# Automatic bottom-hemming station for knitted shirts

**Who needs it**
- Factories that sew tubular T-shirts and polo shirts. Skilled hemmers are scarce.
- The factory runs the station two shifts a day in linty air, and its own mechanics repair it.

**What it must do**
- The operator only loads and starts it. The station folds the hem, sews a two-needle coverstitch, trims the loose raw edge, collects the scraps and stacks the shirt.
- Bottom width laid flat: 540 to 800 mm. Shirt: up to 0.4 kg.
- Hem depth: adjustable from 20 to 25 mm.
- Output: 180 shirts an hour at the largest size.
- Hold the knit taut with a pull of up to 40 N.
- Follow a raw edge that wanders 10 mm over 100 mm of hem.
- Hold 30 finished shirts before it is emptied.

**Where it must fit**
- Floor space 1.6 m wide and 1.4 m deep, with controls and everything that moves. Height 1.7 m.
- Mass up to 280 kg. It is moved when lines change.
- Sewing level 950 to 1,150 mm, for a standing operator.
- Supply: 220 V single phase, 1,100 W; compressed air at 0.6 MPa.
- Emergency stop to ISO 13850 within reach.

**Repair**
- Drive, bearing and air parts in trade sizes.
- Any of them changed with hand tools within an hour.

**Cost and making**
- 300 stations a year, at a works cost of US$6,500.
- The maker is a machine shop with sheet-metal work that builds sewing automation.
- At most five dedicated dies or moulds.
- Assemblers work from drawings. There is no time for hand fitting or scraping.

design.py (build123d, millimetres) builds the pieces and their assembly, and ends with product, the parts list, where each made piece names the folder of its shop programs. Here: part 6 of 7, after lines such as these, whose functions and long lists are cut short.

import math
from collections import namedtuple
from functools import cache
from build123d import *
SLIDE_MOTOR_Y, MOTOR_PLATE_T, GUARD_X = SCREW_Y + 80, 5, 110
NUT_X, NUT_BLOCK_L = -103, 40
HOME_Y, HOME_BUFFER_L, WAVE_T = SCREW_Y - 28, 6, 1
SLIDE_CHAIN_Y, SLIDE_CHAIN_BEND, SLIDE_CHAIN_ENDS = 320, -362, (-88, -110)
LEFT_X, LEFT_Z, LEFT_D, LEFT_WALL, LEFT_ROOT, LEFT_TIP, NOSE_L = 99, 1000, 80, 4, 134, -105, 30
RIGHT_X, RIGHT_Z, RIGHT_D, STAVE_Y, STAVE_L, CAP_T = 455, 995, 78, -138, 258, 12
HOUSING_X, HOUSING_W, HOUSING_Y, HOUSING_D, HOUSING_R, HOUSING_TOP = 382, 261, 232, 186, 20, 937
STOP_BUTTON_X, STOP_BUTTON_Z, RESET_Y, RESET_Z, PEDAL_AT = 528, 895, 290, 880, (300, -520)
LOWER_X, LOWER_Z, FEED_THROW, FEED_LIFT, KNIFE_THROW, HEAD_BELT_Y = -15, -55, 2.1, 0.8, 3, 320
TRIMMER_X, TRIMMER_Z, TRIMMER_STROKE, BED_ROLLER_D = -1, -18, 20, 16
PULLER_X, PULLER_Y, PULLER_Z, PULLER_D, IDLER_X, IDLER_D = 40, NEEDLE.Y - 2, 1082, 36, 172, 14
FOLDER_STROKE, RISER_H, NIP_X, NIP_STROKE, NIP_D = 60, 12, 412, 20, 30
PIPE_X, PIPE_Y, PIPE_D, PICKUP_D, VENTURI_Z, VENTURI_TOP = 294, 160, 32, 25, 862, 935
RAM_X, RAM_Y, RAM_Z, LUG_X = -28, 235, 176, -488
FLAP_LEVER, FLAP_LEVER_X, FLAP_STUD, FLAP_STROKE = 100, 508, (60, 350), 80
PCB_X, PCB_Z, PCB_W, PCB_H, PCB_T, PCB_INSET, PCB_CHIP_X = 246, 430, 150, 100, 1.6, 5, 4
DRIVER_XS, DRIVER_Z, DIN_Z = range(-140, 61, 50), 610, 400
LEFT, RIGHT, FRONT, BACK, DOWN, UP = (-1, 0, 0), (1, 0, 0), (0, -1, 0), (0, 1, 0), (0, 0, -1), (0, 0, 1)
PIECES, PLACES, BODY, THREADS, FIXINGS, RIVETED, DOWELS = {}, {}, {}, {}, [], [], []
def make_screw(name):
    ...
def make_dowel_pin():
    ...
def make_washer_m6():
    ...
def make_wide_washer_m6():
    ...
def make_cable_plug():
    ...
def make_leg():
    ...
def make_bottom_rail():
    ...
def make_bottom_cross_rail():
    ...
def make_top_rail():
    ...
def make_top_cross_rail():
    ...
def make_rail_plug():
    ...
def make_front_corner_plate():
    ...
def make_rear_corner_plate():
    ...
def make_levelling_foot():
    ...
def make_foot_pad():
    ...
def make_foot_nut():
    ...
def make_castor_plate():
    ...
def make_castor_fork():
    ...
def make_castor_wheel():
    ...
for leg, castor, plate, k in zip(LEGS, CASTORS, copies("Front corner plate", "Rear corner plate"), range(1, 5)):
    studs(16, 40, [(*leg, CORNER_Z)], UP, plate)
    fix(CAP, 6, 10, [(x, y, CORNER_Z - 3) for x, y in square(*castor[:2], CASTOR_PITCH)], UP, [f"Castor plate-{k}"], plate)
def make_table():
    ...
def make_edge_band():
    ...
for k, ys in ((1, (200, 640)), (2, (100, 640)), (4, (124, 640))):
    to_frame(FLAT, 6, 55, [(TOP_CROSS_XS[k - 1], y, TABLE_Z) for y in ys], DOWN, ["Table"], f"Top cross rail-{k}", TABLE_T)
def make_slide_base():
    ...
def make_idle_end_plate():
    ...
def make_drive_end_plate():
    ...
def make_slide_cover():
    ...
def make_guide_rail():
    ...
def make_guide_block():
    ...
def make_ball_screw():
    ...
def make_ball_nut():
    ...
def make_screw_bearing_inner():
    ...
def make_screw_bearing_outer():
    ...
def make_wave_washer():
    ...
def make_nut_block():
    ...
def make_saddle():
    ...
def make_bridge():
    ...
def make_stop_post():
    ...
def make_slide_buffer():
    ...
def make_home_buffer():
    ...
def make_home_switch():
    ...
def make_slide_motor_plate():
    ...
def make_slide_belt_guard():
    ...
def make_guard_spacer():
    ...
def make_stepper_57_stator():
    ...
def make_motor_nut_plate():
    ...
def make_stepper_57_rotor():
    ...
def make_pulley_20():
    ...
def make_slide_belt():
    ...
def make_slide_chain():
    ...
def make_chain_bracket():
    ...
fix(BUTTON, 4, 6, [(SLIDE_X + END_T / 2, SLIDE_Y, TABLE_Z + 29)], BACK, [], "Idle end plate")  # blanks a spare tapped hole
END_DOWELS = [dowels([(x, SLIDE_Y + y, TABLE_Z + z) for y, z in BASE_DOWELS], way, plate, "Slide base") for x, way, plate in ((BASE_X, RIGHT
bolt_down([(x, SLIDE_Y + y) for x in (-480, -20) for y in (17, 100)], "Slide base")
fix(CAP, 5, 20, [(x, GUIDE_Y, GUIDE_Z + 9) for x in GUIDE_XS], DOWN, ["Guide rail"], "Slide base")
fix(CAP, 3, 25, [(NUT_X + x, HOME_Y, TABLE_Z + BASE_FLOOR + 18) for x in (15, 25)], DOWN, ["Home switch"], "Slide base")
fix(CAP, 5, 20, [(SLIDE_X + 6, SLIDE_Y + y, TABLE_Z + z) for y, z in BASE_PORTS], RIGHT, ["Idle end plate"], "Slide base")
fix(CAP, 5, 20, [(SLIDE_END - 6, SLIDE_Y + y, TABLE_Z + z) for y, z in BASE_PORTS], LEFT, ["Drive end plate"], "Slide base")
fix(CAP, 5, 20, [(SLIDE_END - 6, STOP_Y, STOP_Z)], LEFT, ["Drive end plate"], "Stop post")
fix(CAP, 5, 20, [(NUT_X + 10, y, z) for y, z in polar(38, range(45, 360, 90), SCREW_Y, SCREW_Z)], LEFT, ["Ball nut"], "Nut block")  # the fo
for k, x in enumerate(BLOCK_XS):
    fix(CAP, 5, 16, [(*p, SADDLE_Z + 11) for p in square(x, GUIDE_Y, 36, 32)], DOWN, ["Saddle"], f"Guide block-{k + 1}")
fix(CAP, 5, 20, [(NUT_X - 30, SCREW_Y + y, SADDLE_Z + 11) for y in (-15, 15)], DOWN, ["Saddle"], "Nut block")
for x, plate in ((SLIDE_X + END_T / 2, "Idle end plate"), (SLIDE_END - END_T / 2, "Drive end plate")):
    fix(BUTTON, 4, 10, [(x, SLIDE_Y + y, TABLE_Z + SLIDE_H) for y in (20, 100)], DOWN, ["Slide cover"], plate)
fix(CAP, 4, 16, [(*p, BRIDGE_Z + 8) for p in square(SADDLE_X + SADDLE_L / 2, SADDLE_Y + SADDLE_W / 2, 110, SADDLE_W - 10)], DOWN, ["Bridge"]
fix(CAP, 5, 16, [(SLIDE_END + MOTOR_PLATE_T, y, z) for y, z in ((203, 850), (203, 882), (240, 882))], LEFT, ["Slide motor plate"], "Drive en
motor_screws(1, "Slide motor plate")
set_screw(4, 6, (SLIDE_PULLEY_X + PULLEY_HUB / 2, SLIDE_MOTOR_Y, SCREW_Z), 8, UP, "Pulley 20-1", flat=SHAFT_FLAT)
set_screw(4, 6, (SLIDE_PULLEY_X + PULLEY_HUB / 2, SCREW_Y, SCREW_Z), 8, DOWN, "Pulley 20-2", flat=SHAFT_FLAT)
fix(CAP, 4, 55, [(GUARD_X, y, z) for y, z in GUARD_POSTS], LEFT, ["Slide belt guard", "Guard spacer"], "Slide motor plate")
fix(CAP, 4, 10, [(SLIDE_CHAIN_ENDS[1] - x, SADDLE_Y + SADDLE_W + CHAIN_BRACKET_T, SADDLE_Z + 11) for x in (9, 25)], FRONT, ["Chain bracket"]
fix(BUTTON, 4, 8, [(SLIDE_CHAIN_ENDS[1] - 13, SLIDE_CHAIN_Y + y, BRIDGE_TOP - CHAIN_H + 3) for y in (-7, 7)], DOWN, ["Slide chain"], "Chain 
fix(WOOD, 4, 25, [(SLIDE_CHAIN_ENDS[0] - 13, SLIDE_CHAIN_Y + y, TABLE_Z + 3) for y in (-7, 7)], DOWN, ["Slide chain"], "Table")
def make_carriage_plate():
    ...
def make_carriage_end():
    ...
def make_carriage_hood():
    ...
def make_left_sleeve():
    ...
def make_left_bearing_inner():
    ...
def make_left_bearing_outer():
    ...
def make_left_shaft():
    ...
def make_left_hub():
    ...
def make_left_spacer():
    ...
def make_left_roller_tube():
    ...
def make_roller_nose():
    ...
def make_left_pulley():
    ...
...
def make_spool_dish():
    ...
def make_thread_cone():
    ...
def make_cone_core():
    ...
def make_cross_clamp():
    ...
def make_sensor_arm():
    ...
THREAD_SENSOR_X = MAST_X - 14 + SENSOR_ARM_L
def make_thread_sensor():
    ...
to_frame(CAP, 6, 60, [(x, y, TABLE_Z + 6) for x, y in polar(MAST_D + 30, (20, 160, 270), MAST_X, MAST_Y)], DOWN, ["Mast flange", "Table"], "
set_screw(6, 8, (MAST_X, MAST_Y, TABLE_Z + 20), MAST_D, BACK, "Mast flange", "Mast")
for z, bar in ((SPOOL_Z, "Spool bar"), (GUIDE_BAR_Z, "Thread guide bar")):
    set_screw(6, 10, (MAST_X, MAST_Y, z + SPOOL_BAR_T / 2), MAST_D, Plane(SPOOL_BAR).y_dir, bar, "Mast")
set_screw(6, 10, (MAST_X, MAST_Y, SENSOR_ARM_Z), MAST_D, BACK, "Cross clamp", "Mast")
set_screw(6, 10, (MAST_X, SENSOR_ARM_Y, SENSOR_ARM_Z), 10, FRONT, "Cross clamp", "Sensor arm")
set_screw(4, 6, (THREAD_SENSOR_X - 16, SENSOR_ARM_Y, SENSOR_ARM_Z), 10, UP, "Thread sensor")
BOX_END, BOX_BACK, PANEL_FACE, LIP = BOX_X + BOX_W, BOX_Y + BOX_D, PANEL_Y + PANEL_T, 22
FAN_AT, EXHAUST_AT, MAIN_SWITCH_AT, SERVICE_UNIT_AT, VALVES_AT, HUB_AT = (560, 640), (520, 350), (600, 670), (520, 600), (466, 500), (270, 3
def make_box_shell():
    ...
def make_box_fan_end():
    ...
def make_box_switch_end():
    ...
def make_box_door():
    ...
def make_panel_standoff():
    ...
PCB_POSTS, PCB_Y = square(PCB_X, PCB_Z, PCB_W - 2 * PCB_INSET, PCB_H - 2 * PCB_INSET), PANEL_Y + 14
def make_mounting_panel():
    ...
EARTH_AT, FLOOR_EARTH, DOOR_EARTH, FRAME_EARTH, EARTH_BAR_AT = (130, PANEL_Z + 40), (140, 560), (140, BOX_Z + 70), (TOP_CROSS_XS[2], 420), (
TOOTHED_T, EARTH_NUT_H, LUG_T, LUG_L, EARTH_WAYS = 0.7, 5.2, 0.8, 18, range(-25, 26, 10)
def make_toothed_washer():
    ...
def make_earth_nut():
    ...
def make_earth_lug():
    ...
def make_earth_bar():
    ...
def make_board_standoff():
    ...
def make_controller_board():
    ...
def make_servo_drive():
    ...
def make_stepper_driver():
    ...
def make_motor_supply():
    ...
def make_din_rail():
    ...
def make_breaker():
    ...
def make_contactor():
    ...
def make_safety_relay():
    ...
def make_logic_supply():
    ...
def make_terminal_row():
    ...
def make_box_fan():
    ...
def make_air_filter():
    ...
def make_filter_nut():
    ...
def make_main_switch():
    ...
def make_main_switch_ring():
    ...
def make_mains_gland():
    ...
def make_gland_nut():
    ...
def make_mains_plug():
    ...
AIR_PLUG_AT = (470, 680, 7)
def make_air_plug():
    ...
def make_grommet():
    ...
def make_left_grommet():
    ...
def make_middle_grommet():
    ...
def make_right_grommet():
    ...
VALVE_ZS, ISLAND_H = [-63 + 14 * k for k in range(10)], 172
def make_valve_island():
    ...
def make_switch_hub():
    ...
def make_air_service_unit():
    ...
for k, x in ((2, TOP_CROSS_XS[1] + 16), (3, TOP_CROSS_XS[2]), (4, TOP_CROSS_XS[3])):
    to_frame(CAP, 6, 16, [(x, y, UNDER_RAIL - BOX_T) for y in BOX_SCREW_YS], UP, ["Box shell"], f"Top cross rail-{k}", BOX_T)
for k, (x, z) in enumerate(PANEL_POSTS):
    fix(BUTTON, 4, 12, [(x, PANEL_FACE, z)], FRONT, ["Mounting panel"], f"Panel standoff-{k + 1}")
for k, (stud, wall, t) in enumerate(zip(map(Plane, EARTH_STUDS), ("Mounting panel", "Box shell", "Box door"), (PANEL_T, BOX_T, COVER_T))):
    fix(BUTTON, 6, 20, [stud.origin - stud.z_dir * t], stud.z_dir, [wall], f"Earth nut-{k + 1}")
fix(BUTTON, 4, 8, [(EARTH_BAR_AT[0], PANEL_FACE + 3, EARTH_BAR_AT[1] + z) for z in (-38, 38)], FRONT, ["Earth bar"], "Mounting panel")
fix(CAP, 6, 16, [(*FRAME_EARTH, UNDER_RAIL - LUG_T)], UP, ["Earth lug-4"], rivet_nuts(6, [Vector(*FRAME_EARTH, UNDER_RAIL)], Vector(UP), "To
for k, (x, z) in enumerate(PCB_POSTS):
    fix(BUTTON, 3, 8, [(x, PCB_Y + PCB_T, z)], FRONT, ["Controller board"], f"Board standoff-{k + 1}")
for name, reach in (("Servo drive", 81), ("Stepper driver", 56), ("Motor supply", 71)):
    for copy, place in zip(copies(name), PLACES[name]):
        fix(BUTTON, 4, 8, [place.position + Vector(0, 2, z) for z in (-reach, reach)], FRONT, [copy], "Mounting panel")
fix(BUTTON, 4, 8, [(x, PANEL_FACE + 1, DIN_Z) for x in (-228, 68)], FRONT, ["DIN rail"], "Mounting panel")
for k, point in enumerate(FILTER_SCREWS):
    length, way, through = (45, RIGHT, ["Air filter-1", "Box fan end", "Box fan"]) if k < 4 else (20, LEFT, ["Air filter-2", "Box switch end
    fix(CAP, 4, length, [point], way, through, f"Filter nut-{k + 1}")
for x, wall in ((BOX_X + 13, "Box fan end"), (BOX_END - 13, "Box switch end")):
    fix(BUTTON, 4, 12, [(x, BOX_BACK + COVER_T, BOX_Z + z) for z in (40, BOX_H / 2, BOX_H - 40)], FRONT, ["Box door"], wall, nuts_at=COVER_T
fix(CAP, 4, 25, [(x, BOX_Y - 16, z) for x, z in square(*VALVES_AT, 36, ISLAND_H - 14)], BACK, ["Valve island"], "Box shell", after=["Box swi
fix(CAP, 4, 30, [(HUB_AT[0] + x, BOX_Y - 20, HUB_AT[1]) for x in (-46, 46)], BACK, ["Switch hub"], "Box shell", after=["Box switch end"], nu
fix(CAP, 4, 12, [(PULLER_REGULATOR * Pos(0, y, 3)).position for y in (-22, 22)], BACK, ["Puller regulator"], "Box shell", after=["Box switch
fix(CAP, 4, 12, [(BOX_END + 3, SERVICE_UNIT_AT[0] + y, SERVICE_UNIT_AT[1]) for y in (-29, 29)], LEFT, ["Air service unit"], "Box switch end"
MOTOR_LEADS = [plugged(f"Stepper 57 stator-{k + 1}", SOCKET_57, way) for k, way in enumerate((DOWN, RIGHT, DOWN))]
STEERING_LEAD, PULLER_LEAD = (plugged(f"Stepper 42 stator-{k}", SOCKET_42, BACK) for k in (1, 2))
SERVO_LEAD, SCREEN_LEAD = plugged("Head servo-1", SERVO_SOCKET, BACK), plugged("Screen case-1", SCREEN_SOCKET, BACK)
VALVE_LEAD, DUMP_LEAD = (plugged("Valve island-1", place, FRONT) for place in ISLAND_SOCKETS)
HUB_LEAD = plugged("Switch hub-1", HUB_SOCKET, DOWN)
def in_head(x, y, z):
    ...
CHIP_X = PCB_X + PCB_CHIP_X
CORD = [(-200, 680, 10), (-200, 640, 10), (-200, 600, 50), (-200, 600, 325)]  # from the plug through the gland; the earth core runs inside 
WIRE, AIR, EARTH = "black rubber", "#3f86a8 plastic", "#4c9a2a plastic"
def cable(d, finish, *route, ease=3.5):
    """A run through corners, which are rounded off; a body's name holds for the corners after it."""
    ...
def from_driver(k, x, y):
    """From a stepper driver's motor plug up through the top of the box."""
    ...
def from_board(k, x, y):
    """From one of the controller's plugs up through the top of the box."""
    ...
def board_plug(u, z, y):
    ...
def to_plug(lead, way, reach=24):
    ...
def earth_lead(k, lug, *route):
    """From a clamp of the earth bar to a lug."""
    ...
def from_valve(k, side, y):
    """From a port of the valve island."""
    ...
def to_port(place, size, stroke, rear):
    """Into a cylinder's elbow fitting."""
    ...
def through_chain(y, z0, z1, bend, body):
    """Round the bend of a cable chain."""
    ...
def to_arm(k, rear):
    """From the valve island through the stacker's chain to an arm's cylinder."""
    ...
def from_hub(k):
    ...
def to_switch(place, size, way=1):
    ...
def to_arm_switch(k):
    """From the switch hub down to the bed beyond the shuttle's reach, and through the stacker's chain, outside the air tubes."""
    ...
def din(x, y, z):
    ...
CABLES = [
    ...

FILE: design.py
    cable(3, EARTH, *CORD, (70, 530, 345), (78, 510, EARTH_BAR_AT[1] + EARTH_WAYS[0]), *((EARTH_BAR_AT[0] - x, PANEL_FACE + 8, EARTH_BAR_AT[1] + EARTH_WAYS[0]) for x in (22, 5)), ease=9),
    earth_lead(1, 0, (95, 505, EARTH_AT[1])),
    earth_lead(2, 1, (108, FLOOR_EARTH[1], 330)),
    earth_lead(3, 2, (220, 560, 400), (200, 610, 380), (100, 615, DOOR_EARTH[1])),

    earth_lead(4, 3, (70, 604, 480), (68, 598, 690), (68, 598, 745), (110, 430, 745), (130, FRAME_EARTH[1], 722)),
    # The stop circuit
    cable(4, WIRE, din(-120, 75, 42), din(-120, 146, 42), (389, 612, 480), (389, 598, 690), (389, 598, 746), (400, 430, 738), (485, 383, 728), (485, 383, 828), (STOP_BUTTON_X, 345, 850),
          (STOP_BUTTON_X, 310, STOP_BUTTON_Z), (STOP_BUTTON_X, HOUSING_Y + 40.5, STOP_BUTTON_Z)),
    cable(3, WIRE, din(-106, 75, 42), din(-106, 160, 60), (383, 630, 490), (383, 603, 690), (383, 603, 746), (406, 440, 745), (481, 376, 724), (481, 376, 826), (570, 340, 840), (570, RESET_Y, RESET_Z), (HOUSING_END - 40.5, RESET_Y, RESET_Z)),
    cable(4, WIRE, din(-120, 75, -42), din(-120, 112, -42), (380, 584, 345), (430, 594, 330), (430, 594, 250), (456, 400, 250), (456, 390, 370), *to_plug(DUMP_LEAD, FRONT, 20)),
    cable(4, WIRE, din(-106, 75, -42), din(-106, 100, -42), (CHIP_X + 36, 560, 372), *board_plug(36, -42, 530)[::-1]),
    cable(5, WIRE, din(-115, 75, -42), din(-115, 140, -50), (400, 610, 345), (450, 604, 330), (450, 604, 190), (530, 560, 165), (530, 200, 160), (560, 170, 150), (608, 170, 150), (608, 170, 3), (606, 30, 3), (560, -60, 3),
          (PEDAL_AT[0] + 8, -240, 3), (PEDAL_AT[0] + 8, PEDAL_AT[1] + 230, 20), (PEDAL_AT[0] + 8, PEDAL_AT[1] + 200, 20)),
    cable(3, WIRE, *board_plug(46, 42, 540), (447, 592, 420), (447, 592, 190), (525, 555, 165), (525, 204, 160), (560, 176, 150), (613, 176, 150), (613, 176, 2), (611, 28, 2), (564, -63, 2),
          (PEDAL_AT[0] + 16, -244, 2), (PEDAL_AT[0] + 16, PEDAL_AT[1] + 230, 20), (PEDAL_AT[0] + 16, PEDAL_AT[1] + 200, 20)),
    # Supplies and buses
    cable(5, WIRE, din(-201, 49, -34), din(-201, 96, -34), din(-161, 96, -31), din(-161, 62, -31)),
    cable(4, WIRE, din(-192, 49, -34), din(-192, 125, -38), din(-81, 125, -52), din(-81, 68, -52)),
    cable(5, WIRE, din(-170, 62, 31), din(-170, 170, 31), (-215, 636, 545), (-215, PANEL_FACE + 145, 545)),
    cable(5, WIRE, din(-152, 62, 31), din(-152, 100, 31), (205, 566, 520), (205, 566, 560), (205, PANEL_FACE + 70, 560)),
    cable(3, WIRE, din(-111, 75, 42), din(-111, 92, 42), din(-134, 92, 31), din(-134, 62, 31)),
    cable(4, WIRE, din(-72, 68, 52), din(-72, 96, 52), din(-36, 96, 26), din(-36, 29, 26)),
    cable(4, WIRE, din(36, 29, 26), din(36, 64, 26), (CHIP_X - 70, 530, PCB_Z - 10), (CHIP_X - 70, PCB_Y + PCB_T, PCB_Z - 10)),
    cable(3, WIRE, din(-27, 29, -26), din(-27, 135, -30), din(-111, 135, -42), din(-111, 75, -42)),
    cable(3, WIRE, din(-18, 29, 26), din(-18, 118, 70), (-285, 584, 490), (-285, 584, 600)),
    *[cable(5, WIRE, (205, PANEL_FACE + 70, 614 + 8 * k), (205, 590 - 6 * k, 614 + 8 * k), (x + 45, 590 - 6 * k, 586), (x + 5, 590 - 6 * k, 586), (x + 5, PANEL_FACE + 86, 586)) for k, x in enumerate(DRIVER_XS)],
    cable(4, WIRE, (CHIP_X - 70, PCB_Y + PCB_T, PCB_Z + 20), (CHIP_X - 70, 510, PCB_Z + 20), (DRIVER_XS[-1] + 8, 510, 500), (DRIVER_XS[-1] + 8, 510, 560)),
    *[cable(3, WIRE, (a + 2, 525, 560), (a + 2, 525, 535), (b + 12, 525, 535), (b + 12, 525, 560)) for a, b in zip(DRIVER_XS[1:], DRIVER_XS)],
    cable(3, WIRE, (DRIVER_XS[0] + 2, 525, 560), (DRIVER_XS[0] + 2, 525, 495), (-210, 525, 495), (-210, 525, 520)),
    cable(7, WIRE, *board_plug(0, -42, 540), (440, 575, 370), (440, 600, 325), (440, 600, 240), (474, 396, 240), (474, 386, 366), *to_plug(VALVE_LEAD, FRONT, 26)),
    # Motors
    cable(6, WIRE, *from_driver(0, -172, 583), (-172, 430, 746), (-57, 380, 730), (-57, SLIDE_MOTOR_Y, 730), MOTOR_LEADS[0]),
    cable(6, WIRE, *from_driver(1, -186, 599), (-184, 420, 746), (-69, 360, 720), (-69, 319, 720), (-69, 319, 809), *through_chain(319, 809, 905, SLIDE_CHAIN_BEND, "carriage"),
          (-40, 319, 905), (-36, 300, 960), *to_plug(MOTOR_LEADS[1], RIGHT, 30)),
    cable(6, WIRE, *from_driver(2, 54, 584), (64, 420, 738), (64, 420, 1010), (-12, 270, 1130), "puller", (3, 190, 1120), *to_plug(PULLER_LEAD, BACK, 30)),
    cable(6, WIRE, *from_driver(3, 372, 583), (372, 430, 746), (461, 376, 728), (461, 376, 822), (441, 399, 826), MOTOR_LEADS[2]),
    cable(6, WIRE, *from_driver(4, 380, 594), (382, 430, 738), (463, 394, 724), (463, 394, 1000), (492, 345, 1060), *to_plug(STEERING_LEAD, BACK, 45)),
    cable(9, WIRE, (-215, PANEL_FACE + 145, 630), (-215, 640, 630), (-150, 636, 660), (330, 636, 660), (389, 586, 680), (389, 586, 746), (350, 596, 746), (350, 596, 1080), (262, 590, 1150), *to_plug(SERVO_LEAD, BACK, 45)),
    # Sensors, screen and lamp
    cable(6, WIRE, *board_plug(25, 42, 550), (433, 609, 420), (433, 609, 255), (341, 500, 255), *to_plug(HUB_LEAD, DOWN, 66)),
    *[to_arm_switch(k) for k in range(2)],
    cable(3, WIRE, *from_hub(2), (240, 300, 215), (160, RAM_Y + 12, RAM_Z + 13), (85, RAM_Y + 12, RAM_Z + 13), *to_switch(SWITCH_SEATS[0], 25)),  # through the rod block's notch, under the shuttle
    cable(3, WIRE, *from_hub(3), (330, 300, 215), *to_switch(SWITCH_SEATS[1], 25, -1)),
    cable(3, WIRE, *from_hub(4), (420, 300, 345), (515, 160, 390), "flap barrel", *to_switch(FLAP_SWITCH, 20, -1)),
    cable(3, WIRE, *from_board(0, -188, 586), (-196, 430, 746), (-38, 235, 715), (-38, 235, 816), (-52, HOME_Y, 816), (NUT_X + 30, HOME_Y, 816)),
    cable(10, WIRE, *from_board(1, -173, 596)[:-1], (-173, 596, 744), (-150, 630, 744), (-150, 630, 860), (-80, 674, 1000), (-80, 670, 1250), (-95, 660, 1400), (-60, 668, 1430), (85, 670, 1430), (118, 672, 1404), (THREAD_SENSOR_X - 32, 675, 1404), ease=6),
    cable(6, WIRE, *from_board(2, 370, 594), (364, 430, 738), (476, 397, 716), (476, 397, 860), (597, 391, 905), (597, 391, 975), (590, 346, 1020), (632, 346, 1060), (670, 360, 1105), *to_plug(SCREEN_LEAD, BACK, 34)),
    cable(5, WIRE, *from_board(3, 380, 578), (392, 430, 746), (484, 392, 722), (484, 392, 845), (590, 379, 900), (590, 379, 968), (605, 340, 985), (605, 322, 960), (605, 300, 960)),
    cable(3, WIRE, RAW_SENSOR_AT + Vector(11, -76, 6), (389, 175, 972), (420, 214, 950), (560, 210, 946), (611, 210, 955), (611, 244, 955)),
    cable(3, WIRE, EDGE_SENSOR_AT + Vector(-EDGE_REACH, 10, 20), (322, 100, 1016), (346, 180, 1008), (346, 280, 1004), (385, 330, 970), (520, 319, 952), (562, 308, 944), (570, 296, 944), (569, 218, 948), (600, 218, 955), (600, 244, 955)),
    cable(3, WIRE, (HEM_SENSOR_X, HEM_SENSOR_Y - 11, HEM_SENSOR_Z + 20), (HEM_SENSOR_X, HEM_SENSOR_Y - 11, 1165), (390, 250, 1110), (392, 325, 985), (520, 325, 965), (566, 300, 948), (566, 224, 955), (589, 224, 955), (589, 244, 955)),
    cable(3, WIRE, (NIP_X + 14, 214, 1190), (NIP_X + 34, 214, 1190), (442, 220, 1080), (505, 222, 1030), (520, 222, 975), (640, 222, 972), (622, 222, 955), (622, 244, 955)),
    cable(3, WIRE, din(9, 29, 26), din(9, 140, 50), (375, 603, 500), (375, 603, 745), (340, 604, 768), (340, 604, 1100),
          *(in_head(*p) for p in ((68, 365, 242), (14, 175, 262), (8, 112, 262), (-20, 108, 240), (-26, 94.4, 240)))),
    cable(4, WIRE, "puller", *((x, PULLER_Y + y, z) for x, y, z in ((68, 2, 1146), (68, 2, 1160), (22, 19, 1152), (2, 32, 1112), (19, 32, 1092))), ease=6),
    # Air
    cable(4, "#8d9496 plastic", *(in_head(*p) for p in ((-1, 129, 248), (30, 121, 250), (78, 85, 222), (98, -25, 174), (58, -39, 171), (6, -39, 166), (-35, -39, 150), (-35, -39, 62), (-28, -17, 27))), ease=8),
    cable(10, AIR, AIR_PLUG_AT, (470, 600, 7), (478, 560, 60), (484, 556, 190), (528, 560, 250), (528, 560, 510), (533, 585, 555), (533, 585, 600), (533, 540, 600)),
    cable(8, AIR, (533, 500, 600), (533, 440, 600), (466, 440, 630), (466, 440, VALVES_AT[1] + ISLAND_H / 2)),
    cable(8, "#e01a18 plastic", (484, 441, VALVES_AT[1] + ISLAND_H / 2), (484, 441, 612), (560, 418, 612), (620, 380, 700), (HOSE_X, 110, 700), (HOSE_X, 90, HOSE_TOP - 4), (HOSE_X, HOOK_Y + 17, HOSE_TOP - 4)),
    cable(6, AIR, *from_valve(0, 0, 360), (512, 380, 400), (512, 416, 280), (470, 416, 205), (230, 416, 226), (50, 416, 220), (50, 416, 165), (45, 380, 150), (45, 186, 150), (-30, 186, 160), (-64, 186, 160)),
    cable(6, AIR, (-64, 172, 175), (25, 172, RAM_Z), (25, 211, RAM_Z), (RAM_X + 24, 211, RAM_Z)),
    cable(6, AIR, *from_valve(0, 1, 368), (500, 372, 400), (500, 372, 260), (400, 290, 222), (396, 211, 216), (400, 211, RAM_Z), (RAM_X + RAM_L - 24, 211, RAM_Z)),
    *[to_arm(k, rear) for k in range(2) for rear in range(2)],

    *[cable(4, AIR, *from_valve(3, rear, 310), (494, 200, 470 - 40 * rear), "flap barrel", *to_port(PLACES["Flap cylinder"][0], 20, FLAP_STROKE, rear)) for rear in range(2)],
    cable(4, AIR, *from_valve(4, 0, 352), (478, 372, 690), (478, 372, 825), (520, 372, 850), (603, 381, 905), (603, 381, 985), (534, 365, 985), (534, 322, 962), (543, 305, 958), (543, 283, 958)),
    cable(4, AIR, (528, 268, 965), (516, 268, 965), (516, 215, 1000), (490, 214, 1045), (448, 214, 1075), (446, 214, 1156), (NIP_X + 10, 214, 1156)),
    cable(4, AIR, (436, 214, 1156), (436, 214, 1179), (NIP_X + 14, 214, 1179)),
    cable(4, AIR, *from_valve(4, 1, 358), (470, 386, 690), (470, 392, 810), (470, 392, 985), (516, 330, 1010), (516, 226, 1030), (462, 208, 1062), (456, 208, 1116), (NIP_X + 10, 208, 1116)),
    *[cable(4, AIR, *from_valve(5, k, 364), (454, 386 + 5 * k, 700), (456, 388 + 5 * k, 830), (458, 388 + 4 * k, 985),
            *((352 + 27 * k, y, FOLDER_BODY_Z + 9) for y in (320, 290, CLOTH_ARM_END))) for k in range(2)],
    *[cable(4, AIR, *from_valve(8, k, 380), (420 + 6 * k, 380, 700), (356 - 5 * k, 440, 745), (356 - 5 * k, 586, 745), (356 - 5 * k, 586, 830), (362 - 5 * k, 480, 900), (346 - 5 * k, 290, 985), (346 - 5 * k, 20, 988),
            (346 - 5 * k, -50 - 50 * k, 988), (346 - 5 * k, -50 - 50 * k, TONGUE_BODY.position.Z)) for k in range(2)],
    cable(4, AIR, *from_valve(9, 0, 384), (412, 384, 700), (362, 445, 745), (362, 596, 745), (362, 596, 840), (366, 480, 930), (330, 300, 1010), (322, 190, 1030), in_head(75, 90, TRIMMER_Z), in_head(44, 90, TRIMMER_Z)),
    cable(4, AIR, *from_valve(6, 0, 370), (410, 380, 600), (410, 425, 660), (385, 425, 660)),
    cable(4, WIRE, (355, 425, 660), (76, 416, 680), (76, 416, 1060), *((x, PULLER_Y + y, z) for x, y, z in ((100, 47, 1165), (58, 0, 1200), (28, 0, 1251), (71, 0, 1313), (98, 0, 1332), (98, 0, 1349))), ease=12),
    cable(4, AIR, *from_valve(6, 1, 376), (436, 376, 708), (76, 424, 708), (76, 424, 1080), *((x, PULLER_Y + y, z) for x, y, z in ((140, 62, 1240), (125, 47, 1335), (98, 5, 1338), (98, 0, 1314)))),
    cable(4, AIR, *from_valve(7, 0, 372), (420, 400, 690), (358, 430, 745), (358, 608, 745), (358, 608, 1100), *(in_head(*p) for p in ((73, 355, 252), (38, 138, 248), (-1, 138, 248)))),
    cable(6, AIR, *from_valve(7, 1, 365), (446, 372, 690), (340, 420, 742), (345, 588, 745), (345, 588, 815), (366, 480, 820), (366, 280, 822), (346.5, 245, 835), (346.5, 172, 845), (395, 172, 865), (395, PIPE_Y, THROTTLE_AT[1]), (PIPE_X + 58, PIPE_Y, THROTTLE_AT[1]))]


if __name__ == "__main__":
    assembly = Compound(children=[
        *[place * make_leg() for place in PLACES["Leg"]],  # Leg
        *[place * make_bottom_rail() for place in PLACES["Bottom rail"]],  # Bottom rail
        *[place * make_bottom_cross_rail() for place in PLACES["Bottom cross rail"]],  # Bottom cross rail
        *[place * make_top_rail() for place in PLACES["Top rail"]],  # Top rail
        *[place * make_top_cross_rail() for place in PLACES["Top cross rail"]],  # Top cross rail
        *[place * make_rail_plug() for place in PLACES["Rail plug"]],  # Rail plug
        *[place * make_front_corner_plate() for place in PLACES["Front corner plate"]],  # Front corner plate
        *[place * make_rear_corner_plate() for place in PLACES["Rear corner plate"]],  # Rear corner plate
        *[place * make_levelling_foot() for place in PLACES["Levelling foot"]],  # Levelling foot
        *[place * make_foot_pad() for place in PLACES["Foot pad"]],  # Foot pad
        *[place * make_foot_nut() for place in PLACES["Foot nut"]],  # Foot nut
        *[place * make_castor_plate() for place in PLACES["Castor plate"]],  # Castor plate
        *[place * make_castor_fork() for place in PLACES["Castor fork"]],  # Castor fork
        *[place * make_castor_wheel() for place in PLACES["Castor wheel"]],  # Castor wheel
        *[place * make_screw("Cap screw M6x10") for place in PLACES["Cap screw M6x10"]],  # Cap screw M6x10
        *[place * make_table() for place in PLACES["Table"]],  # Table
        *[place * make_edge_band() for place in PLACES["Edge band"]],  # Edge band
        *[place * make_screw("Rivet nut M6x15") for place in PLACES["Rivet nut M6x15"]],  # Rivet nut M6x15
        *[place * make_screw("Countersunk screw M6x55") for place in PLACES["Countersunk screw M6x55"]],  # Countersunk screw M6x55
        *[place * make_slide_base() for place in PLACES["Slide base"]],  # Slide base
        *[place * make_idle_end_plate() for place in PLACES["Idle end plate"]],  # Idle end plate
        *[place * make_drive_end_plate() for place in PLACES["Drive end plate"]],  # Drive end plate
        *[place * make_slide_cover() for place in PLACES["Slide cover"]],  # Slide cover
        *[place * make_guide_rail() for place in PLACES["Guide rail"]],  # Guide rail
        *[place * make_guide_block() for place in PLACES["Guide block"]],  # Guide block
        *[place * make_ball_screw() for place in PLACES["Ball screw"]],  # Ball screw
        *[place * make_ball_nut() for place in PLACES["Ball nut"]],  # Ball nut
        *[place * make_screw_bearing_inner() for place in PLACES["Screw bearing inner"]],  # Screw bearing inner
        *[place * make_screw_bearing_outer() for place in PLACES["Screw bearing outer"]],  # Screw bearing outer
        *[place * make_wave_washer() for place in PLACES["Wave washer"]],  # Wave washer
        *[place * make_nut_block() for place in PLACES["Nut block"]],  # Nut block
        *[place * make_saddle() for place in PLACES["Saddle"]],  # Saddle
        *[place * make_bridge() for place in PLACES["Bridge"]],  # Bridge
        *[place * make_stop_post() for place in PLACES["Stop post"]],  # Stop post
        *[place * make_slide_buffer() for place in PLACES["Slide buffer"]],  # Slide buffer
        *[place * make_home_buffer() for place in PLACES["Home buffer"]],  # Home buffer
        *[place * make_home_switch() for place in PLACES["Home switch"]],  # Home switch
        *[place * make_slide_motor_plate() for place in PLACES["Slide motor plate"]],  # Slide motor plate
        *[place * make_slide_belt_guard() for place in PLACES["Slide belt guard"]],  # Slide belt guard
        *[place * make_guard_spacer() for place in PLACES["Guard spacer"]],  # Guard spacer
        *[place * make_stepper_57_stator() for place in PLACES["Stepper 57 stator"]],  # Stepper 57 stator
        *[place * make_motor_nut_plate() for place in PLACES["Motor nut plate"]],  # Motor nut plate
        *[place * make_stepper_57_rotor() for place in PLACES["Stepper 57 rotor"]],  # Stepper 57 rotor
        *[place * make_pulley_20() for place in PLACES["Pulley 20"]],  # Pulley 20
        *[place * make_slide_belt() for place in PLACES["Slide belt"]],  # Slide belt
        *[place * make_slide_chain() for place in PLACES["Slide chain"]],  # Slide chain
        *[place * make_chain_bracket() for place in PLACES["Chain bracket"]],  # Chain bracket
        *[place * make_screw("Button screw M4x6") for place in PLACES["Button screw M4x6"]],  # Button screw M4x6
        *[place * make_dowel_pin() for place in PLACES["Dowel pin"]],  # Dowel pin
        *[place * make_wide_washer_m6() for place in PLACES["Wide washer M6"]],  # Wide washer M6
        *[place * make_screw("Cap screw M6x50") for place in PLACES["Cap screw M6x50"]],  # Cap screw M6x50
        *[place * make_screw("Cap screw M5x20") for place in PLACES["Cap screw M5x20"]],  # Cap screw M5x20
        *[place * make_screw("Cap screw M3x25") for place in PLACES["Cap screw M3x25"]],  # Cap screw M3x25
        *[place * make_screw("Cap screw M5x16") for place in PLACES["Cap screw M5x16"]],  # Cap screw M5x16
        *[place * make_screw("Button screw M4x10") for place in PLACES["Button screw M4x10"]],  # Button screw M4x10
        *[place * make_screw("Cap screw M4x16") for place in PLACES["Cap screw M4x16"]],  # Cap screw M4x16
        *[place * make_screw("Set screw M4x6") for place in PLACES["Set screw M4x6"]],  # Set screw M4x6
        *[place * make_screw("Cap screw M4x55") for place in PLACES["Cap screw M4x55"]],  # Cap screw M4x55
        *[place * make_screw("Cap screw M4x10") for place in PLACES["Cap screw M4x10"]],  # Cap screw M4x10
        *[place * make_screw("Button screw M4x8") for place in PLACES["Button screw M4x8"]],  # Button screw M4x8
        *[place * make_screw("Wood screw 4x25") for place in PLACES["Wood screw 4x25"]],  # Wood screw 4x25
        *[place * make_carriage_plate() for place in PLACES["Carriage plate"]],  # Carriage plate
        *[place * make_carriage_end() for place in PLACES["Carriage end"]],  # Carriage end
        *[place * make_carriage_hood() for place in PLACES["Carriage hood"]],  # Carriage hood
        *[place * make_left_sleeve() for place in PLACES["Left sleeve"]],  # Left sleeve
        *[place * make_left_bearing_inner() for place in PLACES["Left bearing inner"]],  # Left bearing inner
        *[place * make_left_bearing_outer() for place in PLACES["Left bearing outer"]],  # Left bearing outer
        *[place * make_left_shaft() for place in PLACES["Left shaft"]],  # Left shaft
        *[place * make_left_hub() for place in PLACES["Left hub"]],  # Left hub
        *[place * make_left_spacer() for place in PLACES["Left spacer"]],  # Left spacer
        *[place * make_left_roller_tube() for place in PLACES["Left roller tube"]],  # Left roller tube
        *[place * make_roller_nose() for place in PLACES["Roller nose"]],  # Roller nose
        *[place * make_left_pulley() for place in PLACES["Left pulley"]],  # Left pulley
        *[place * make_left_belt() for place in PLACES["Left belt"]],  # Left belt
        *[place * make_screw("Cap screw M4x12") for place in PLACES["Cap screw M4x12"]],  # Cap screw M4x12
        *[place * make_screw("Cap screw M5x12") for place in PLACES["Cap screw M5x12"]],  # Cap screw M5x12
        *[place * make_screw("Countersunk screw M3x10") for place in PLACES["Countersunk screw M3x10"]],  # Countersunk screw M3x10
        *[place * make_screw("Set screw M5x8") for place in PLACES["Set screw M5x8"]],  # Set screw M5x8
        *[place * make_screw("Countersunk screw M4x12") for place in PLACES["Countersunk screw M4x12"]],  # Countersunk screw M4x12
        *[place * make_housing_floor() for place in PLACES["Housing floor"]],  # Housing floor
        *[place * make_housing_lid() for place in PLACES["Housing lid"]],  # Housing lid
        *[place * make_cable_grommet() for place in PLACES["Cable grommet"]],  # Cable grommet
        *[place * make_housing_wrap() for place in PLACES["Housing wrap"]],  # Housing wrap
        *[place * make_housing_back() for place in PLACES["Housing back"]],  # Housing back
        *[place * make_stop_button() for place in PLACES["Stop button"]],  # Stop button
        *[place * make_reset_button() for place in PLACES["Reset button"]],  # Reset button
        *[place * make_stop_button_ring() for place in PLACES["Stop button ring"]],  # Stop button ring
        *[place * make_start_pedal() for place in PLACES["Start pedal"]],  # Start pedal
        *[place * make_pedal_stop_button() for place in PLACES["Pedal stop button"]],  # Pedal stop button
        *[place * make_roller_stand() for place in PLACES["Roller stand"]],  # Roller stand
        *[place * make_stand_cheek() for place in PLACES["Stand cheek"]],  # Stand cheek
        *[place * make_stand_cap() for place in PLACES["Stand cap"]],  # Stand cap
        *[place * make_drive_plate() for place in PLACES["Drive plate"]],  # Drive plate
        *[place * make_steering_guard() for place in PLACES["Steering guard"]],  # Steering guard
        *[place * make_spindle_housing() for place in PLACES["Spindle housing"]],  # Spindle housing
        *[place * make_spindle_bearing_inner() for place in PLACES["Spindle bearing inner"]],  # Spindle bearing inner
        *[place * make_spindle_bearing_outer() for place in PLACES["Spindle bearing outer"]],  # Spindle bearing outer
        *[place * make_spindle() for place in PLACES["Spindle"]],  # Spindle
        *[place * make_spindle_spacer() for place in PLACES["Spindle spacer"]],  # Spindle spacer
        *[place * make_spindle_pulley() for place in PLACES["Spindle pulley"]],  # Spindle pulley
        *[place * make_right_belt() for place in PLACES["Right belt"]],  # Right belt
        *[place * make_roller_hub() for place in PLACES["Roller hub"]],  # Roller hub
        *[place * make_roller_cap() for place in PLACES["Roller cap"]],  # Roller cap
        *[place * make_stave() for place in PLACES["Stave"]],  # Stave
        *[place * make_steering_wheel() for place in PLACES["Steering wheel"]],  # Steering wheel
        *[place * make_wheel_pin() for place in PLACES["Wheel pin"]],  # Wheel pin
        *[place * make_worm() for place in PLACES["Worm"]],  # Worm
        *[place * make_worm_shaft() for place in PLACES["Worm shaft"]],  # Worm shaft
        *[place * make_worm_spacer() for place in PLACES["Worm spacer"]],  # Worm spacer
        *[place * make_worm_bearing_inner() for place in PLACES["Worm bearing inner"]],  # Worm bearing inner
        *[place * make_worm_bearing_outer() for place in PLACES["Worm bearing outer"]],  # Worm bearing outer
        *[place * make_stepper_42_stator() for place in PLACES["Stepper 42 stator"]],  # Stepper 42 stator
        *[place * make_stepper_42_rotor() for place in PLACES["Stepper 42 rotor"]],  # Stepper 42 rotor
        *[place * make_steering_pulley() for place in PLACES["Steering pulley"]],  # Steering pulley
        *[place * make_steering_motor_pulley() for place in PLACES["Steering motor pulley"]],  # Steering motor pulley
        *[place * make_steering_belt() for place in PLACES["Steering belt"]],  # Steering belt
        *[place * make_screen_arm() for place in PLACES["Screen arm"]],  # Screen arm
        *[place * make_screen_case() for place in PLACES["Screen case"]],  # Screen case
        *[place * make_screen_glass() for place in PLACES["Screen glass"]],  # Screen glass
        *[place * make_nip_regulator() for place in PLACES["Nip regulator"]],  # Nip regulator
        *[place * make_regulator_knob() for place in PLACES["Regulator knob"]],  # Regulator knob
        *[place * make_sensor_amplifiers() for place in PLACES["Sensor amplifiers"]],  # Sensor amplifiers
        *[place * make_screw("Cap screw M6x20") for place in PLACES["Cap screw M6x20"]],  # Cap screw M6x20
        *[place * make_screw("Button screw M3x8") for place in PLACES["Button screw M3x8"]],  # Button screw M3x8
        *[place * make_screw("Cap screw M3x10") for place in PLACES["Cap screw M3x10"]],  # Cap screw M3x10
        *[place * make_screw("Set screw M3x5") for place in PLACES["Set screw M3x5"]],  # Set screw M3x5
        *[place * make_screw("Set screw M3x6") for place in PLACES["Set screw M3x6"]],  # Set screw M3x6
        *[place * make_screw("Set screw M4x5") for place in PLACES["Set screw M4x5"]],  # Set screw M4x5
        *[place * make_screw("Cap screw M6x25") for place in PLACES["Cap screw M6x25"]],  # Cap screw M6x25
        *[place * make_screw("Cap screw M4x20") for place in PLACES["Cap screw M4x20"]],  # Cap screw M4x20
        *[place * make_nip_post() for place in PLACES["Nip post"]],  # Nip post
        *[place * make_nip_slide_body() for place in PLACES["Nip slide body"]],  # Nip slide body
        *[place * make_nip_slide_table() for place in PLACES["Nip slide table"]],  # Nip slide table
        *[place * make_nip_arm() for place in PLACES["Nip arm"]],  # Nip arm
        *[place * make_nip_plate() for place in PLACES["Nip plate"]],  # Nip plate
        *[place * make_nip_wheel() for place in PLACES["Nip wheel"]],  # Nip wheel
        *[place * make_pressure_switch() for place in PLACES["Pressure switch"]],  # Pressure switch
        *[place * make_sensor_bracket() for place in PLACES["Sensor bracket"]],  # Sensor bracket
        *[place * make_hem_sensor() for place in PLACES["Hem sensor"]],  # Hem sensor
        *[place * make_cloth_foot() for place in PLACES["Cloth foot"]],  # Cloth foot
        *[place * make_cloth_post() for place in PLACES["Cloth post"]],  # Cloth post
        *[place * make_cloth_arm() for place in PLACES["Cloth arm"]],  # Cloth arm
        *[place * make_cloth_plate() for place in PLACES["Cloth plate"]],  # Cloth plate
        *[place * make_hem_tongue() for place in PLACES["Hem tongue"]],  # Hem tongue
        *[place * make_tongue_cylinder() for place in PLACES["Tongue cylinder"]],  # Tongue cylinder
        *[place * make_tongue_ram() for place in PLACES["Tongue ram"]],  # Tongue ram
        *[place * make_edge_sensor() for place in PLACES["Edge sensor"]],  # Edge sensor
        *[place * make_raw_edge_sensor() for place in PLACES["Raw edge sensor"]],  # Raw edge sensor
        *[place * make_folder_riser() for place in PLACES["Folder riser"]],  # Folder riser
        *[place * make_folder_cylinder() for place in PLACES["Folder cylinder"]],  # Folder cylinder
        *[place * make_folder_ram() for place in PLACES["Folder ram"]],  # Folder ram
        *[place * make_folder() for place in PLACES["Folder"]],  # Folder
        *[place * make_screw("Cap screw M3x16") for place in PLACES["Cap screw M3x16"]],  # Cap screw M3x16
        *[place * make_screw("Shoulder screw M6x16") for place in PLACES["Shoulder screw M6x16"]],  # Shoulder screw M6x16
        *[place * make_screw("Countersunk screw M6x25") for place in PLACES["Countersunk screw M6x25"]],  # Countersunk screw M6x25
        *[place * make_screw("Cap screw M6x60") for place in PLACES["Cap screw M6x60"]],  # Cap screw M6x60
        *[place * make_screw("Cap screw M4x35") for place in PLACES["Cap screw M4x35"]],  # Cap screw M4x35
        *[place * make_screw("Cap screw M3x12") for place in PLACES["Cap screw M3x12"]],  # Cap screw M3x12
        *[place * make_screw("Cap screw M4x50") for place in PLACES["Cap screw M4x50"]],  # Cap screw M4x50
        *[place * make_head_casting() for place in PLACES["Head casting"]],  # Head casting
        *[place * make_face_cover() for place in PLACES["Face cover"]],  # Face cover
        *[place * make_bed_cover() for place in PLACES["Bed cover"]],  # Bed cover
        *[place * make_face_screw() for place in PLACES["Face screw"]],  # Face screw
        *[place * make_face_plug() for place in PLACES["Face plug"]],  # Face plug
        *[place * make_thread_guides() for place in PLACES["Thread guides"]],  # Thread guides
        *[place * make_tension_knob() for place in PLACES["Tension knob"]],  # Tension knob
        *[place * make_eye_guard() for place in PLACES["Eye guard"]],  # Eye guard
        *[place * make_head_servo() for place in PLACES["Head servo"]],  # Head servo
        *[place * make_shaft_bush() for place in PLACES["Shaft bush"]],  # Shaft bush
        *[place * make_needle_bar_bush() for place in PLACES["Needle bar bush"]],  # Needle bar bush
        *[place * make_presser_bar_bush() for place in PLACES["Presser bar bush"]],  # Presser bar bush
        *[place * make_upper_shaft() for place in PLACES["Upper shaft"]],  # Upper shaft
        *[place * make_needle_link() for place in PLACES["Needle link"]],  # Needle link
        *[place * make_needle_bar() for place in PLACES["Needle bar"]],  # Needle bar
        *[place * make_presser_bar() for place in PLACES["Presser bar"]],  # Presser bar
        *[place * make_presser_spring() for place in PLACES["Presser spring"]],  # Presser spring
        *[place * make_pressure_screw() for place in PLACES["Pressure screw"]],  # Pressure screw
        *[place * make_lift_lever() for place in PLACES["Lift lever"]],  # Lift lever
        *[place * make_lift_link() for place in PLACES["Lift link"]],  # Lift link
        *[place * make_lift_cylinder() for place in PLACES["Lift cylinder"]],  # Lift cylinder
        *[place * make_lift_piston() for place in PLACES["Lift piston"]],  # Lift piston
        *[place * make_lower_shaft() for place in PLACES["Lower shaft"]],  # Lower shaft
        *[place * make_head_belt() for place in PLACES["Head belt"]],  # Head belt
        *[place * make_feed_carrier() for place in PLACES["Feed carrier"]],  # Feed carrier
        *[place * make_feed_bar() for place in PLACES["Feed bar"]],  # Feed bar
        *[place * make_knife_bar() for place in PLACES["Knife bar"]],  # Knife bar
        *[place * make_knife_cover() for place in PLACES["Knife cover"]],  # Knife cover
        *[place * make_waste_chute() for place in PLACES["Waste chute"]],  # Waste chute
        *[place * make_trimmer_knife() for place in PLACES["Trimmer knife"]],  # Trimmer knife
        *[place * make_trimmer_cylinder() for place in PLACES["Trimmer cylinder"]],  # Trimmer cylinder
        *[place * make_bed_roller() for place in PLACES["Bed roller"]],  # Bed roller
        *[place * make_looper() for place in PLACES["Looper"]],  # Looper
        *[place * make_needle_plate() for place in PLACES["Needle plate"]],  # Needle plate
        *[place * make_head_plate() for place in PLACES["Head plate"]],  # Head plate
        *[place * make_rubber_mount() for place in PLACES["Rubber mount"]],  # Rubber mount
        *[place * make_lamp_neck() for place in PLACES["Lamp neck"]],  # Lamp neck
        *[place * make_lamp_head() for place in PLACES["Lamp head"]],  # Lamp head
        *[place * make_screw("Cap screw M8x25") for place in PLACES["Cap screw M8x25"]],  # Cap screw M8x25
        *[place * make_puller_mount() for place in PLACES["Puller mount"]],  # Puller mount
        *[place * make_cylinder_shelf() for place in PLACES["Cylinder shelf"]],  # Cylinder shelf
        *[place * make_puller_rail() for place in PLACES["Puller rail"]],  # Puller rail
        *[place * make_puller_block() for place in PLACES["Puller block"]],  # Puller block
        *[place * make_puller_slider() for place in PLACES["Puller slider"]],  # Puller slider
        *[place * make_puller_cylinder() for place in PLACES["Puller cylinder"]],  # Puller cylinder
        *[place * make_puller_piston() for place in PLACES["Puller piston"]],  # Puller piston
        *[place * make_puller_cylinder_nut() for place in PLACES["Puller cylinder nut"]],  # Puller cylinder nut
        *[place * make_puller_rod_nut() for place in PLACES["Puller rod nut"]],  # Puller rod nut
        *[place * make_puller_link() for place in PLACES["Puller link"]],  # Puller link
        *[place * make_puller_plate() for place in PLACES["Puller plate"]],  # Puller plate
        *[place * make_puller_wheel() for place in PLACES["Puller wheel"]],  # Puller wheel
        *[place * make_puller_idler() for place in PLACES["Puller idler"]],  # Puller idler
        *[place * make_idler_nut() for place in PLACES["Idler nut"]],  # Idler nut
        *[place * make_puller_belt() for place in PLACES["Puller belt"]],  # Puller belt
        *[place * make_puller_regulator() for place in PLACES["Puller regulator"]],  # Puller regulator
        *[place * make_puller_guard() for place in PLACES["Puller guard"]],  # Puller guard
        *[place * make_puller_junction_box() for place in PLACES["Puller junction box"]],  # Puller junction box
        *[place * make_screw("Cap screw M6x12") for place in PLACES["Cap screw M6x12"]],  # Cap screw M6x12
        *[place * make_screw("Cap screw M6x16") for place in PLACES["Cap screw M6x16"]],  # Cap screw M6x16
        *[place * make_screw("Shoulder screw M5x25") for place in PLACES["Shoulder screw M5x25"]],  # Shoulder screw M5x25
        *[place * make_screw("Set screw M4x10") for place in PLACES["Set screw M4x10"]],  # Set screw M4x10
        *[place * make_venturi() for place in PLACES["Venturi"]],  # Venturi
        *[place * make_throttle() for place in PLACES["Throttle"]],  # Throttle
        *[place * make_venturi_fitting() for place in PLACES["Venturi fitting"]],  # Venturi fitting
        *[place * make_waste_pipe() for place in PLACES["Waste pipe"]],  # Waste pipe
        *[place * make_pickup_tube() for place in PLACES["Pickup tube"]],  # Pickup tube
        *[place * make_pipe_flange() for place in PLACES["Pipe flange"]],  # Pipe flange
        *[place * make_collar_inlet() for place in PLACES["Collar inlet"]],  # Collar inlet
        *[place * make_waste_collar() for place in PLACES["Waste collar"]],  # Waste collar
        *[place * make_collar_window() for place in PLACES["Collar window"]],  # Collar window
        *[place * make_bag_cord() for place in PLACES["Bag cord"]],  # Bag cord
        *[place * make_waste_bag() for place in PLACES["Waste bag"]],  # Waste bag
        *[place * make_screw("Set screw M5x6") for place in PLACES["Set screw M5x6"]],  # Set screw M5x6
        *[place * make_screw("Set screw M6x8") for place in PLACES["Set screw M6x8"]],  # Set screw M6x8
        *[place * make_screw("Set screw M6x12") for place in PLACES["Set screw M6x12"]],  # Set screw M6x12
        *[place * make_stacker_bed() for place in PLACES["Stacker bed"]],  # Stacker bed
        *[place * make_rod_block() for place in PLACES["Rod block"]],  # Rod block
        *[place * make_guide_rod() for place in PLACES["Guide rod"]],  # Guide rod
        *[place * make_rod_buffer() for place in PLACES["Rod buffer"]],  # Rod buffer
        *[place * make_ball_bushing() for place in PLACES["Ball bushing"]],  # Ball bushing
        *[place * make_ram_bracket() for place in PLACES["Ram bracket"]],  # Ram bracket
        *[place * make_shuttle_cylinder() for place in PLACES["Shuttle cylinder"]],  # Shuttle cylinder
        *[place * make_shuttle_piston() for place in PLACES["Shuttle piston"]],  # Shuttle piston
        *[place * make_shuttle_cylinder_nut() for place in PLACES["Shuttle cylinder nut"]],  # Shuttle cylinder nut
        *[place * make_shuttle_rod_nut() for place in PLACES["Shuttle rod nut"]],  # Shuttle rod nut
        *[place * make_shuttle_lug() for place in PLACES["Shuttle lug"]],  # Shuttle lug
        *[place * make_shuttle_valve() for place in PLACES["Shuttle valve"]],  # Shuttle valve
        *[place * make_shuttle() for place in PLACES["Shuttle"]],  # Shuttle
        *[place * make_stacker_chain() for place in PLACES["Stacker chain"]],  # Stacker chain
        *[place * make_pillow_block() for place in PLACES["Pillow block"]],  # Pillow block
        *[place * make_arm_shaft() for place in PLACES["Arm shaft"]],  # Arm shaft
        *[place * make_arm_hub() for place in PLACES["Arm hub"]],  # Arm hub
        *[place * make_swing_arm() for place in PLACES["Swing arm"]],  # Swing arm
        *[place * make_clamp_arm() for place in PLACES["Clamp arm"]],  # Clamp arm
        *[place * make_swing_bar() for place in PLACES["Swing bar"]],  # Swing bar
        *[place * make_clamp_bar() for place in PLACES["Clamp bar"]],  # Clamp bar
        *[place * make_bar_plug() for place in PLACES["Bar plug"]],  # Bar plug
        *[place * make_arm_lug() for place in PLACES["Arm lug"]],  # Arm lug
        *[place * make_arm_strap() for place in PLACES["Arm strap"]],  # Arm strap
        *[place * make_clevis_foot() for place in PLACES["Clevis foot"]],  # Clevis foot
        *[place * make_arm_cylinder() for place in PLACES["Arm cylinder"]],  # Arm cylinder
        *[place * make_arm_piston() for place in PLACES["Arm piston"]],  # Arm piston
        *[place * make_switch_band() for place in PLACES["Switch band"]],  # Switch band
        *[place * make_cylinder_switch() for place in PLACES["Cylinder switch"]],  # Cylinder switch
        *[place * make_stand_foot() for place in PLACES["Stand foot"]],  # Stand foot
        *[place * make_stand_post() for place in PLACES["Stand post"]],  # Stand post
        *[place * make_stand_strut() for place in PLACES["Stand strut"]],  # Stand strut
        *[place * make_stand_beam() for place in PLACES["Stand beam"]],  # Stand beam
        *[place * make_post_cap() for place in PLACES["Post cap"]],  # Post cap
        *[place * make_strut_cap() for place in PLACES["Strut cap"]],  # Strut cap
        *[place * make_beam_plug() for place in PLACES["Beam plug"]],  # Beam plug
        *[place * make_stacking_board() for place in PLACES["Stacking board"]],  # Stacking board
        *[place * make_screw("Button screw M6x20") for place in PLACES["Button screw M6x20"]],  # Button screw M6x20
        *[place * make_screw("Countersunk screw M6x20") for place in PLACES["Countersunk screw M6x20"]],  # Countersunk screw M6x20
        *[place * make_screw("Button screw M5x20") for place in PLACES["Button screw M5x20"]],  # Button screw M5x20
        *[place * make_screw("Set screw M6x10") for place in PLACES["Set screw M6x10"]],  # Set screw M6x10
        *[place * make_screw("Button screw M5x25") for place in PLACES["Button screw M5x25"]],  # Button screw M5x25
        *[place * make_screw("Shoulder screw M8x16") for place in PLACES["Shoulder screw M8x16"]],  # Shoulder screw M8x16
        *[place * make_screw("Button screw M4x12") for place in PLACES["Button screw M4x12"]],  # Button screw M4x12
        *[place * make_screw("Rivet nut M4x11") for place in PLACES["Rivet nut M4x11"]],  # Rivet nut M4x11
        *[place * make_flap_hanger() for place in PLACES["Flap hanger"]],  # Flap hanger
        *[place * make_flap_bush() for place in PLACES["Flap bush"]],  # Flap bush
        *[place * make_flap_rod() for place in PLACES["Flap rod"]],  # Flap rod
        *[place * make_flap_collar() for place in PLACES["Flap collar"]],  # Flap collar
        *[place * make_flap_clamp() for place in PLACES["Flap clamp"]],  # Flap clamp
        *[place * make_flap() for place in PLACES["Flap"]],  # Flap
        *[place * make_flap_lever() for place in PLACES["Flap lever"]],  # Flap lever
        *[place * make_flap_cylinder() for place in PLACES["Flap cylinder"]],  # Flap cylinder
        *[place * make_flap_piston() for place in PLACES["Flap piston"]],  # Flap piston
        *[place * make_flap_switch_band() for place in PLACES["Flap switch band"]],  # Flap switch band
        *[place * make_flap_switch() for place in PLACES["Flap switch"]],  # Flap switch
        *[place * make_cylinder_stud() for place in PLACES["Cylinder stud"]],  # Cylinder stud
        *[place * make_hose_hook() for place in PLACES["Hose hook"]],  # Hose hook
        *[place * make_coiled_hose() for place in PLACES["Coiled hose"]],  # Coiled hose
        *[place * make_blow_gun() for place in PLACES["Blow gun"]],  # Blow gun
        *[place * make_screw("Rivet nut M5x13") for place in PLACES["Rivet nut M5x13"]],  # Rivet nut M5x13
        *[place * make_screw("Cap screw M5x30") for place in PLACES["Cap screw M5x30"]],  # Cap screw M5x30
        *[place * make_screw("Set screw M4x4") for place in PLACES["Set screw M4x4"]],  # Set screw M4x4
        *[place * make_screw("Shoulder screw M6x20") for place in PLACES["Shoulder screw M6x20"]],  # Shoulder screw M6x20
        *[place * make_mast_flange() for place in PLACES["Mast flange"]],  # Mast flange
        *[place * make_mast() for place in PLACES["Mast"]],  # Mast
        *[place * make_spool_bar() for place in PLACES["Spool bar"]],  # Spool bar
        *[place * make_thread_guide_bar() for place in PLACES["Thread guide bar"]],  # Thread guide bar
        *[place * make_spool_pin() for place in PLACES["Spool pin"]],  # Spool pin
        *[place * make_spool_nut() for place in PLACES["Spool nut"]],  # Spool nut
        *[place * make_spool_dish() for place in PLACES["Spool dish"]],  # Spool dish
        *[place * make_thread_cone() for place in PLACES["Thread cone"]],  # Thread cone
        *[place * make_cone_core() for place in PLACES["Cone core"]],  # Cone core
        *[place * make_cross_clamp() for place in PLACES["Cross clamp"]],  # Cross clamp
        *[place * make_sensor_arm() for place in PLACES["Sensor arm"]],  # Sensor arm
        *[place * make_thread_sensor() for place in PLACES["Thread sensor"]],  # Thread sensor
        *[place * make_box_shell() for place in PLACES["Box shell"]],  # Box shell
        *[place * make_box_fan_end() for place in PLACES["Box fan end"]],  # Box fan end
        *[place * make_box_switch_end() for place in PLACES["Box switch end"]],  # Box switch end
        *[place * make_box_door() for place in PLACES["Box door"]],  # Box door
        *[place * make_panel_standoff() for place in PLACES["Panel standoff"]],  # Panel standoff
        *[place * make_mounting_panel() for place in PLACES["Mounting panel"]],  # Mounting panel
        *[place * make_toothed_washer() for place in PLACES["Toothed washer"]],  # Toothed washer
        *[place * make_earth_nut() for place in PLACES["Earth nut"]],  # Earth nut
        *[place * make_earth_lug() for place in PLACES["Earth lug"]],  # Earth lug
        *[place * make_earth_bar() for place in PLACES["Earth bar"]],  # Earth bar
        *[place * make_board_standoff() for place in PLACES["Board standoff"]],  # Board standoff
        *[place * make_controller_board() for place in PLACES["Controller board"]],  # Controller board
        *[place * make_servo_drive() for place in PLACES["Servo drive"]],  # Servo drive
        *[place * make_stepper_driver() for place in PLACES["Stepper driver"]],  # Stepper driver
        *[place * make_motor_supply() for place in PLACES["Motor supply"]],  # Motor supply
        *[place * make_din_rail() for place in PLACES["DIN rail"]],  # DIN rail
        *[place * make_breaker() for place in PLACES["Breaker"]],  # Breaker
        *[place * make_contactor() for place in PLACES["Contactor"]],  # Contactor
        *[place * make_safety_relay() for place in PLACES["Safety relay"]],  # Safety relay
        *[place * make_logic_supply() for place in PLACES["Logic supply"]],  # Logic supply
        *[place * make_terminal_row() for place in PLACES["Terminal row"]],  # Terminal row
        *[place * make_box_fan() for place in PLACES["Box fan"]],  # Box fan
        *[place * make_air_filter() for place in PLACES["Air filter"]],  # Air filter
        *[place * make_filter_nut() for place in PLACES["Filter nut"]],  # Filter nut
        *[place * make_main_switch() for place in PLACES["Main switch"]],  # Main switch
        *[place * make_main_switch_ring() for place in PLACES["Main switch ring"]],  # Main switch ring
        *[place * make_mains_gland() for place in PLACES["Mains gland"]],  # Mains gland
        *[place * make_gland_nut() for place in PLACES["Gland nut"]],  # Gland nut
        *[place * make_mains_plug() for place in PLACES["Mains plug"]],  # Mains plug
        *[place * make_air_plug() for place in PLACES["Air plug"]],  # Air plug
        *[place * make_grommet() for place in PLACES["Grommet"]],  # Grommet
        *[place * make_left_grommet() for place in PLACES["Left grommet"]],  # Left grommet
        *[place * make_middle_grommet() for place in PLACES["Middle grommet"]],  # Middle grommet
        *[place * make_right_grommet() for place in PLACES["Right grommet"]],  # Right grommet
        *[place * make_valve_island() for place in PLACES["Valve island"]],  # Valve island
        *[place * make_switch_hub() for place in PLACES["Switch hub"]],  # Switch hub
        *[place * make_air_service_unit() for place in PLACES["Air service unit"]],  # Air service unit
        *[place * make_washer_m6() for place in PLACES["Washer M6"]],  # Washer M6
        *[place * make_screw("Cap screw M4x45") for place in PLACES["Cap screw M4x45"]],  # Cap screw M4x45
        *[place * make_screw("Cap screw M4x25") for place in PLACES["Cap screw M4x25"]],  # Cap screw M4x25
        *[place * make_screw("Cap screw M4x30") for place in PLACES["Cap screw M4x30"]],  # Cap screw M4x30
        *[place * make_cable_plug() for place in PLACES["Cable plug"]],  # Cable plug
    ])

    for name, tapped in THREADS.items():
        if PIECES[name].get("bought", "").split(" ")[0] != "STANDOFF":
            PIECES[name]["threads"] = PIECES[name].get("threads", []) + tapped

    STITCHES, OVERLAP = 10, 4

    def sewn(stitches):
        """Where the shaft, the rollers and the puller stand after so many stitches."""
        left, right, puller = (round(360 * stitches * 2 * FEED_THROW / (math.pi * d)) for d in (LEFT_D, RIGHT_D, PULLER_D + 2 * PULLER_BELT_T))
        return {"upper shaft": 360 * stitches, "left roller": 360 + left, "right roller": 360 + right, "puller wheel": puller}
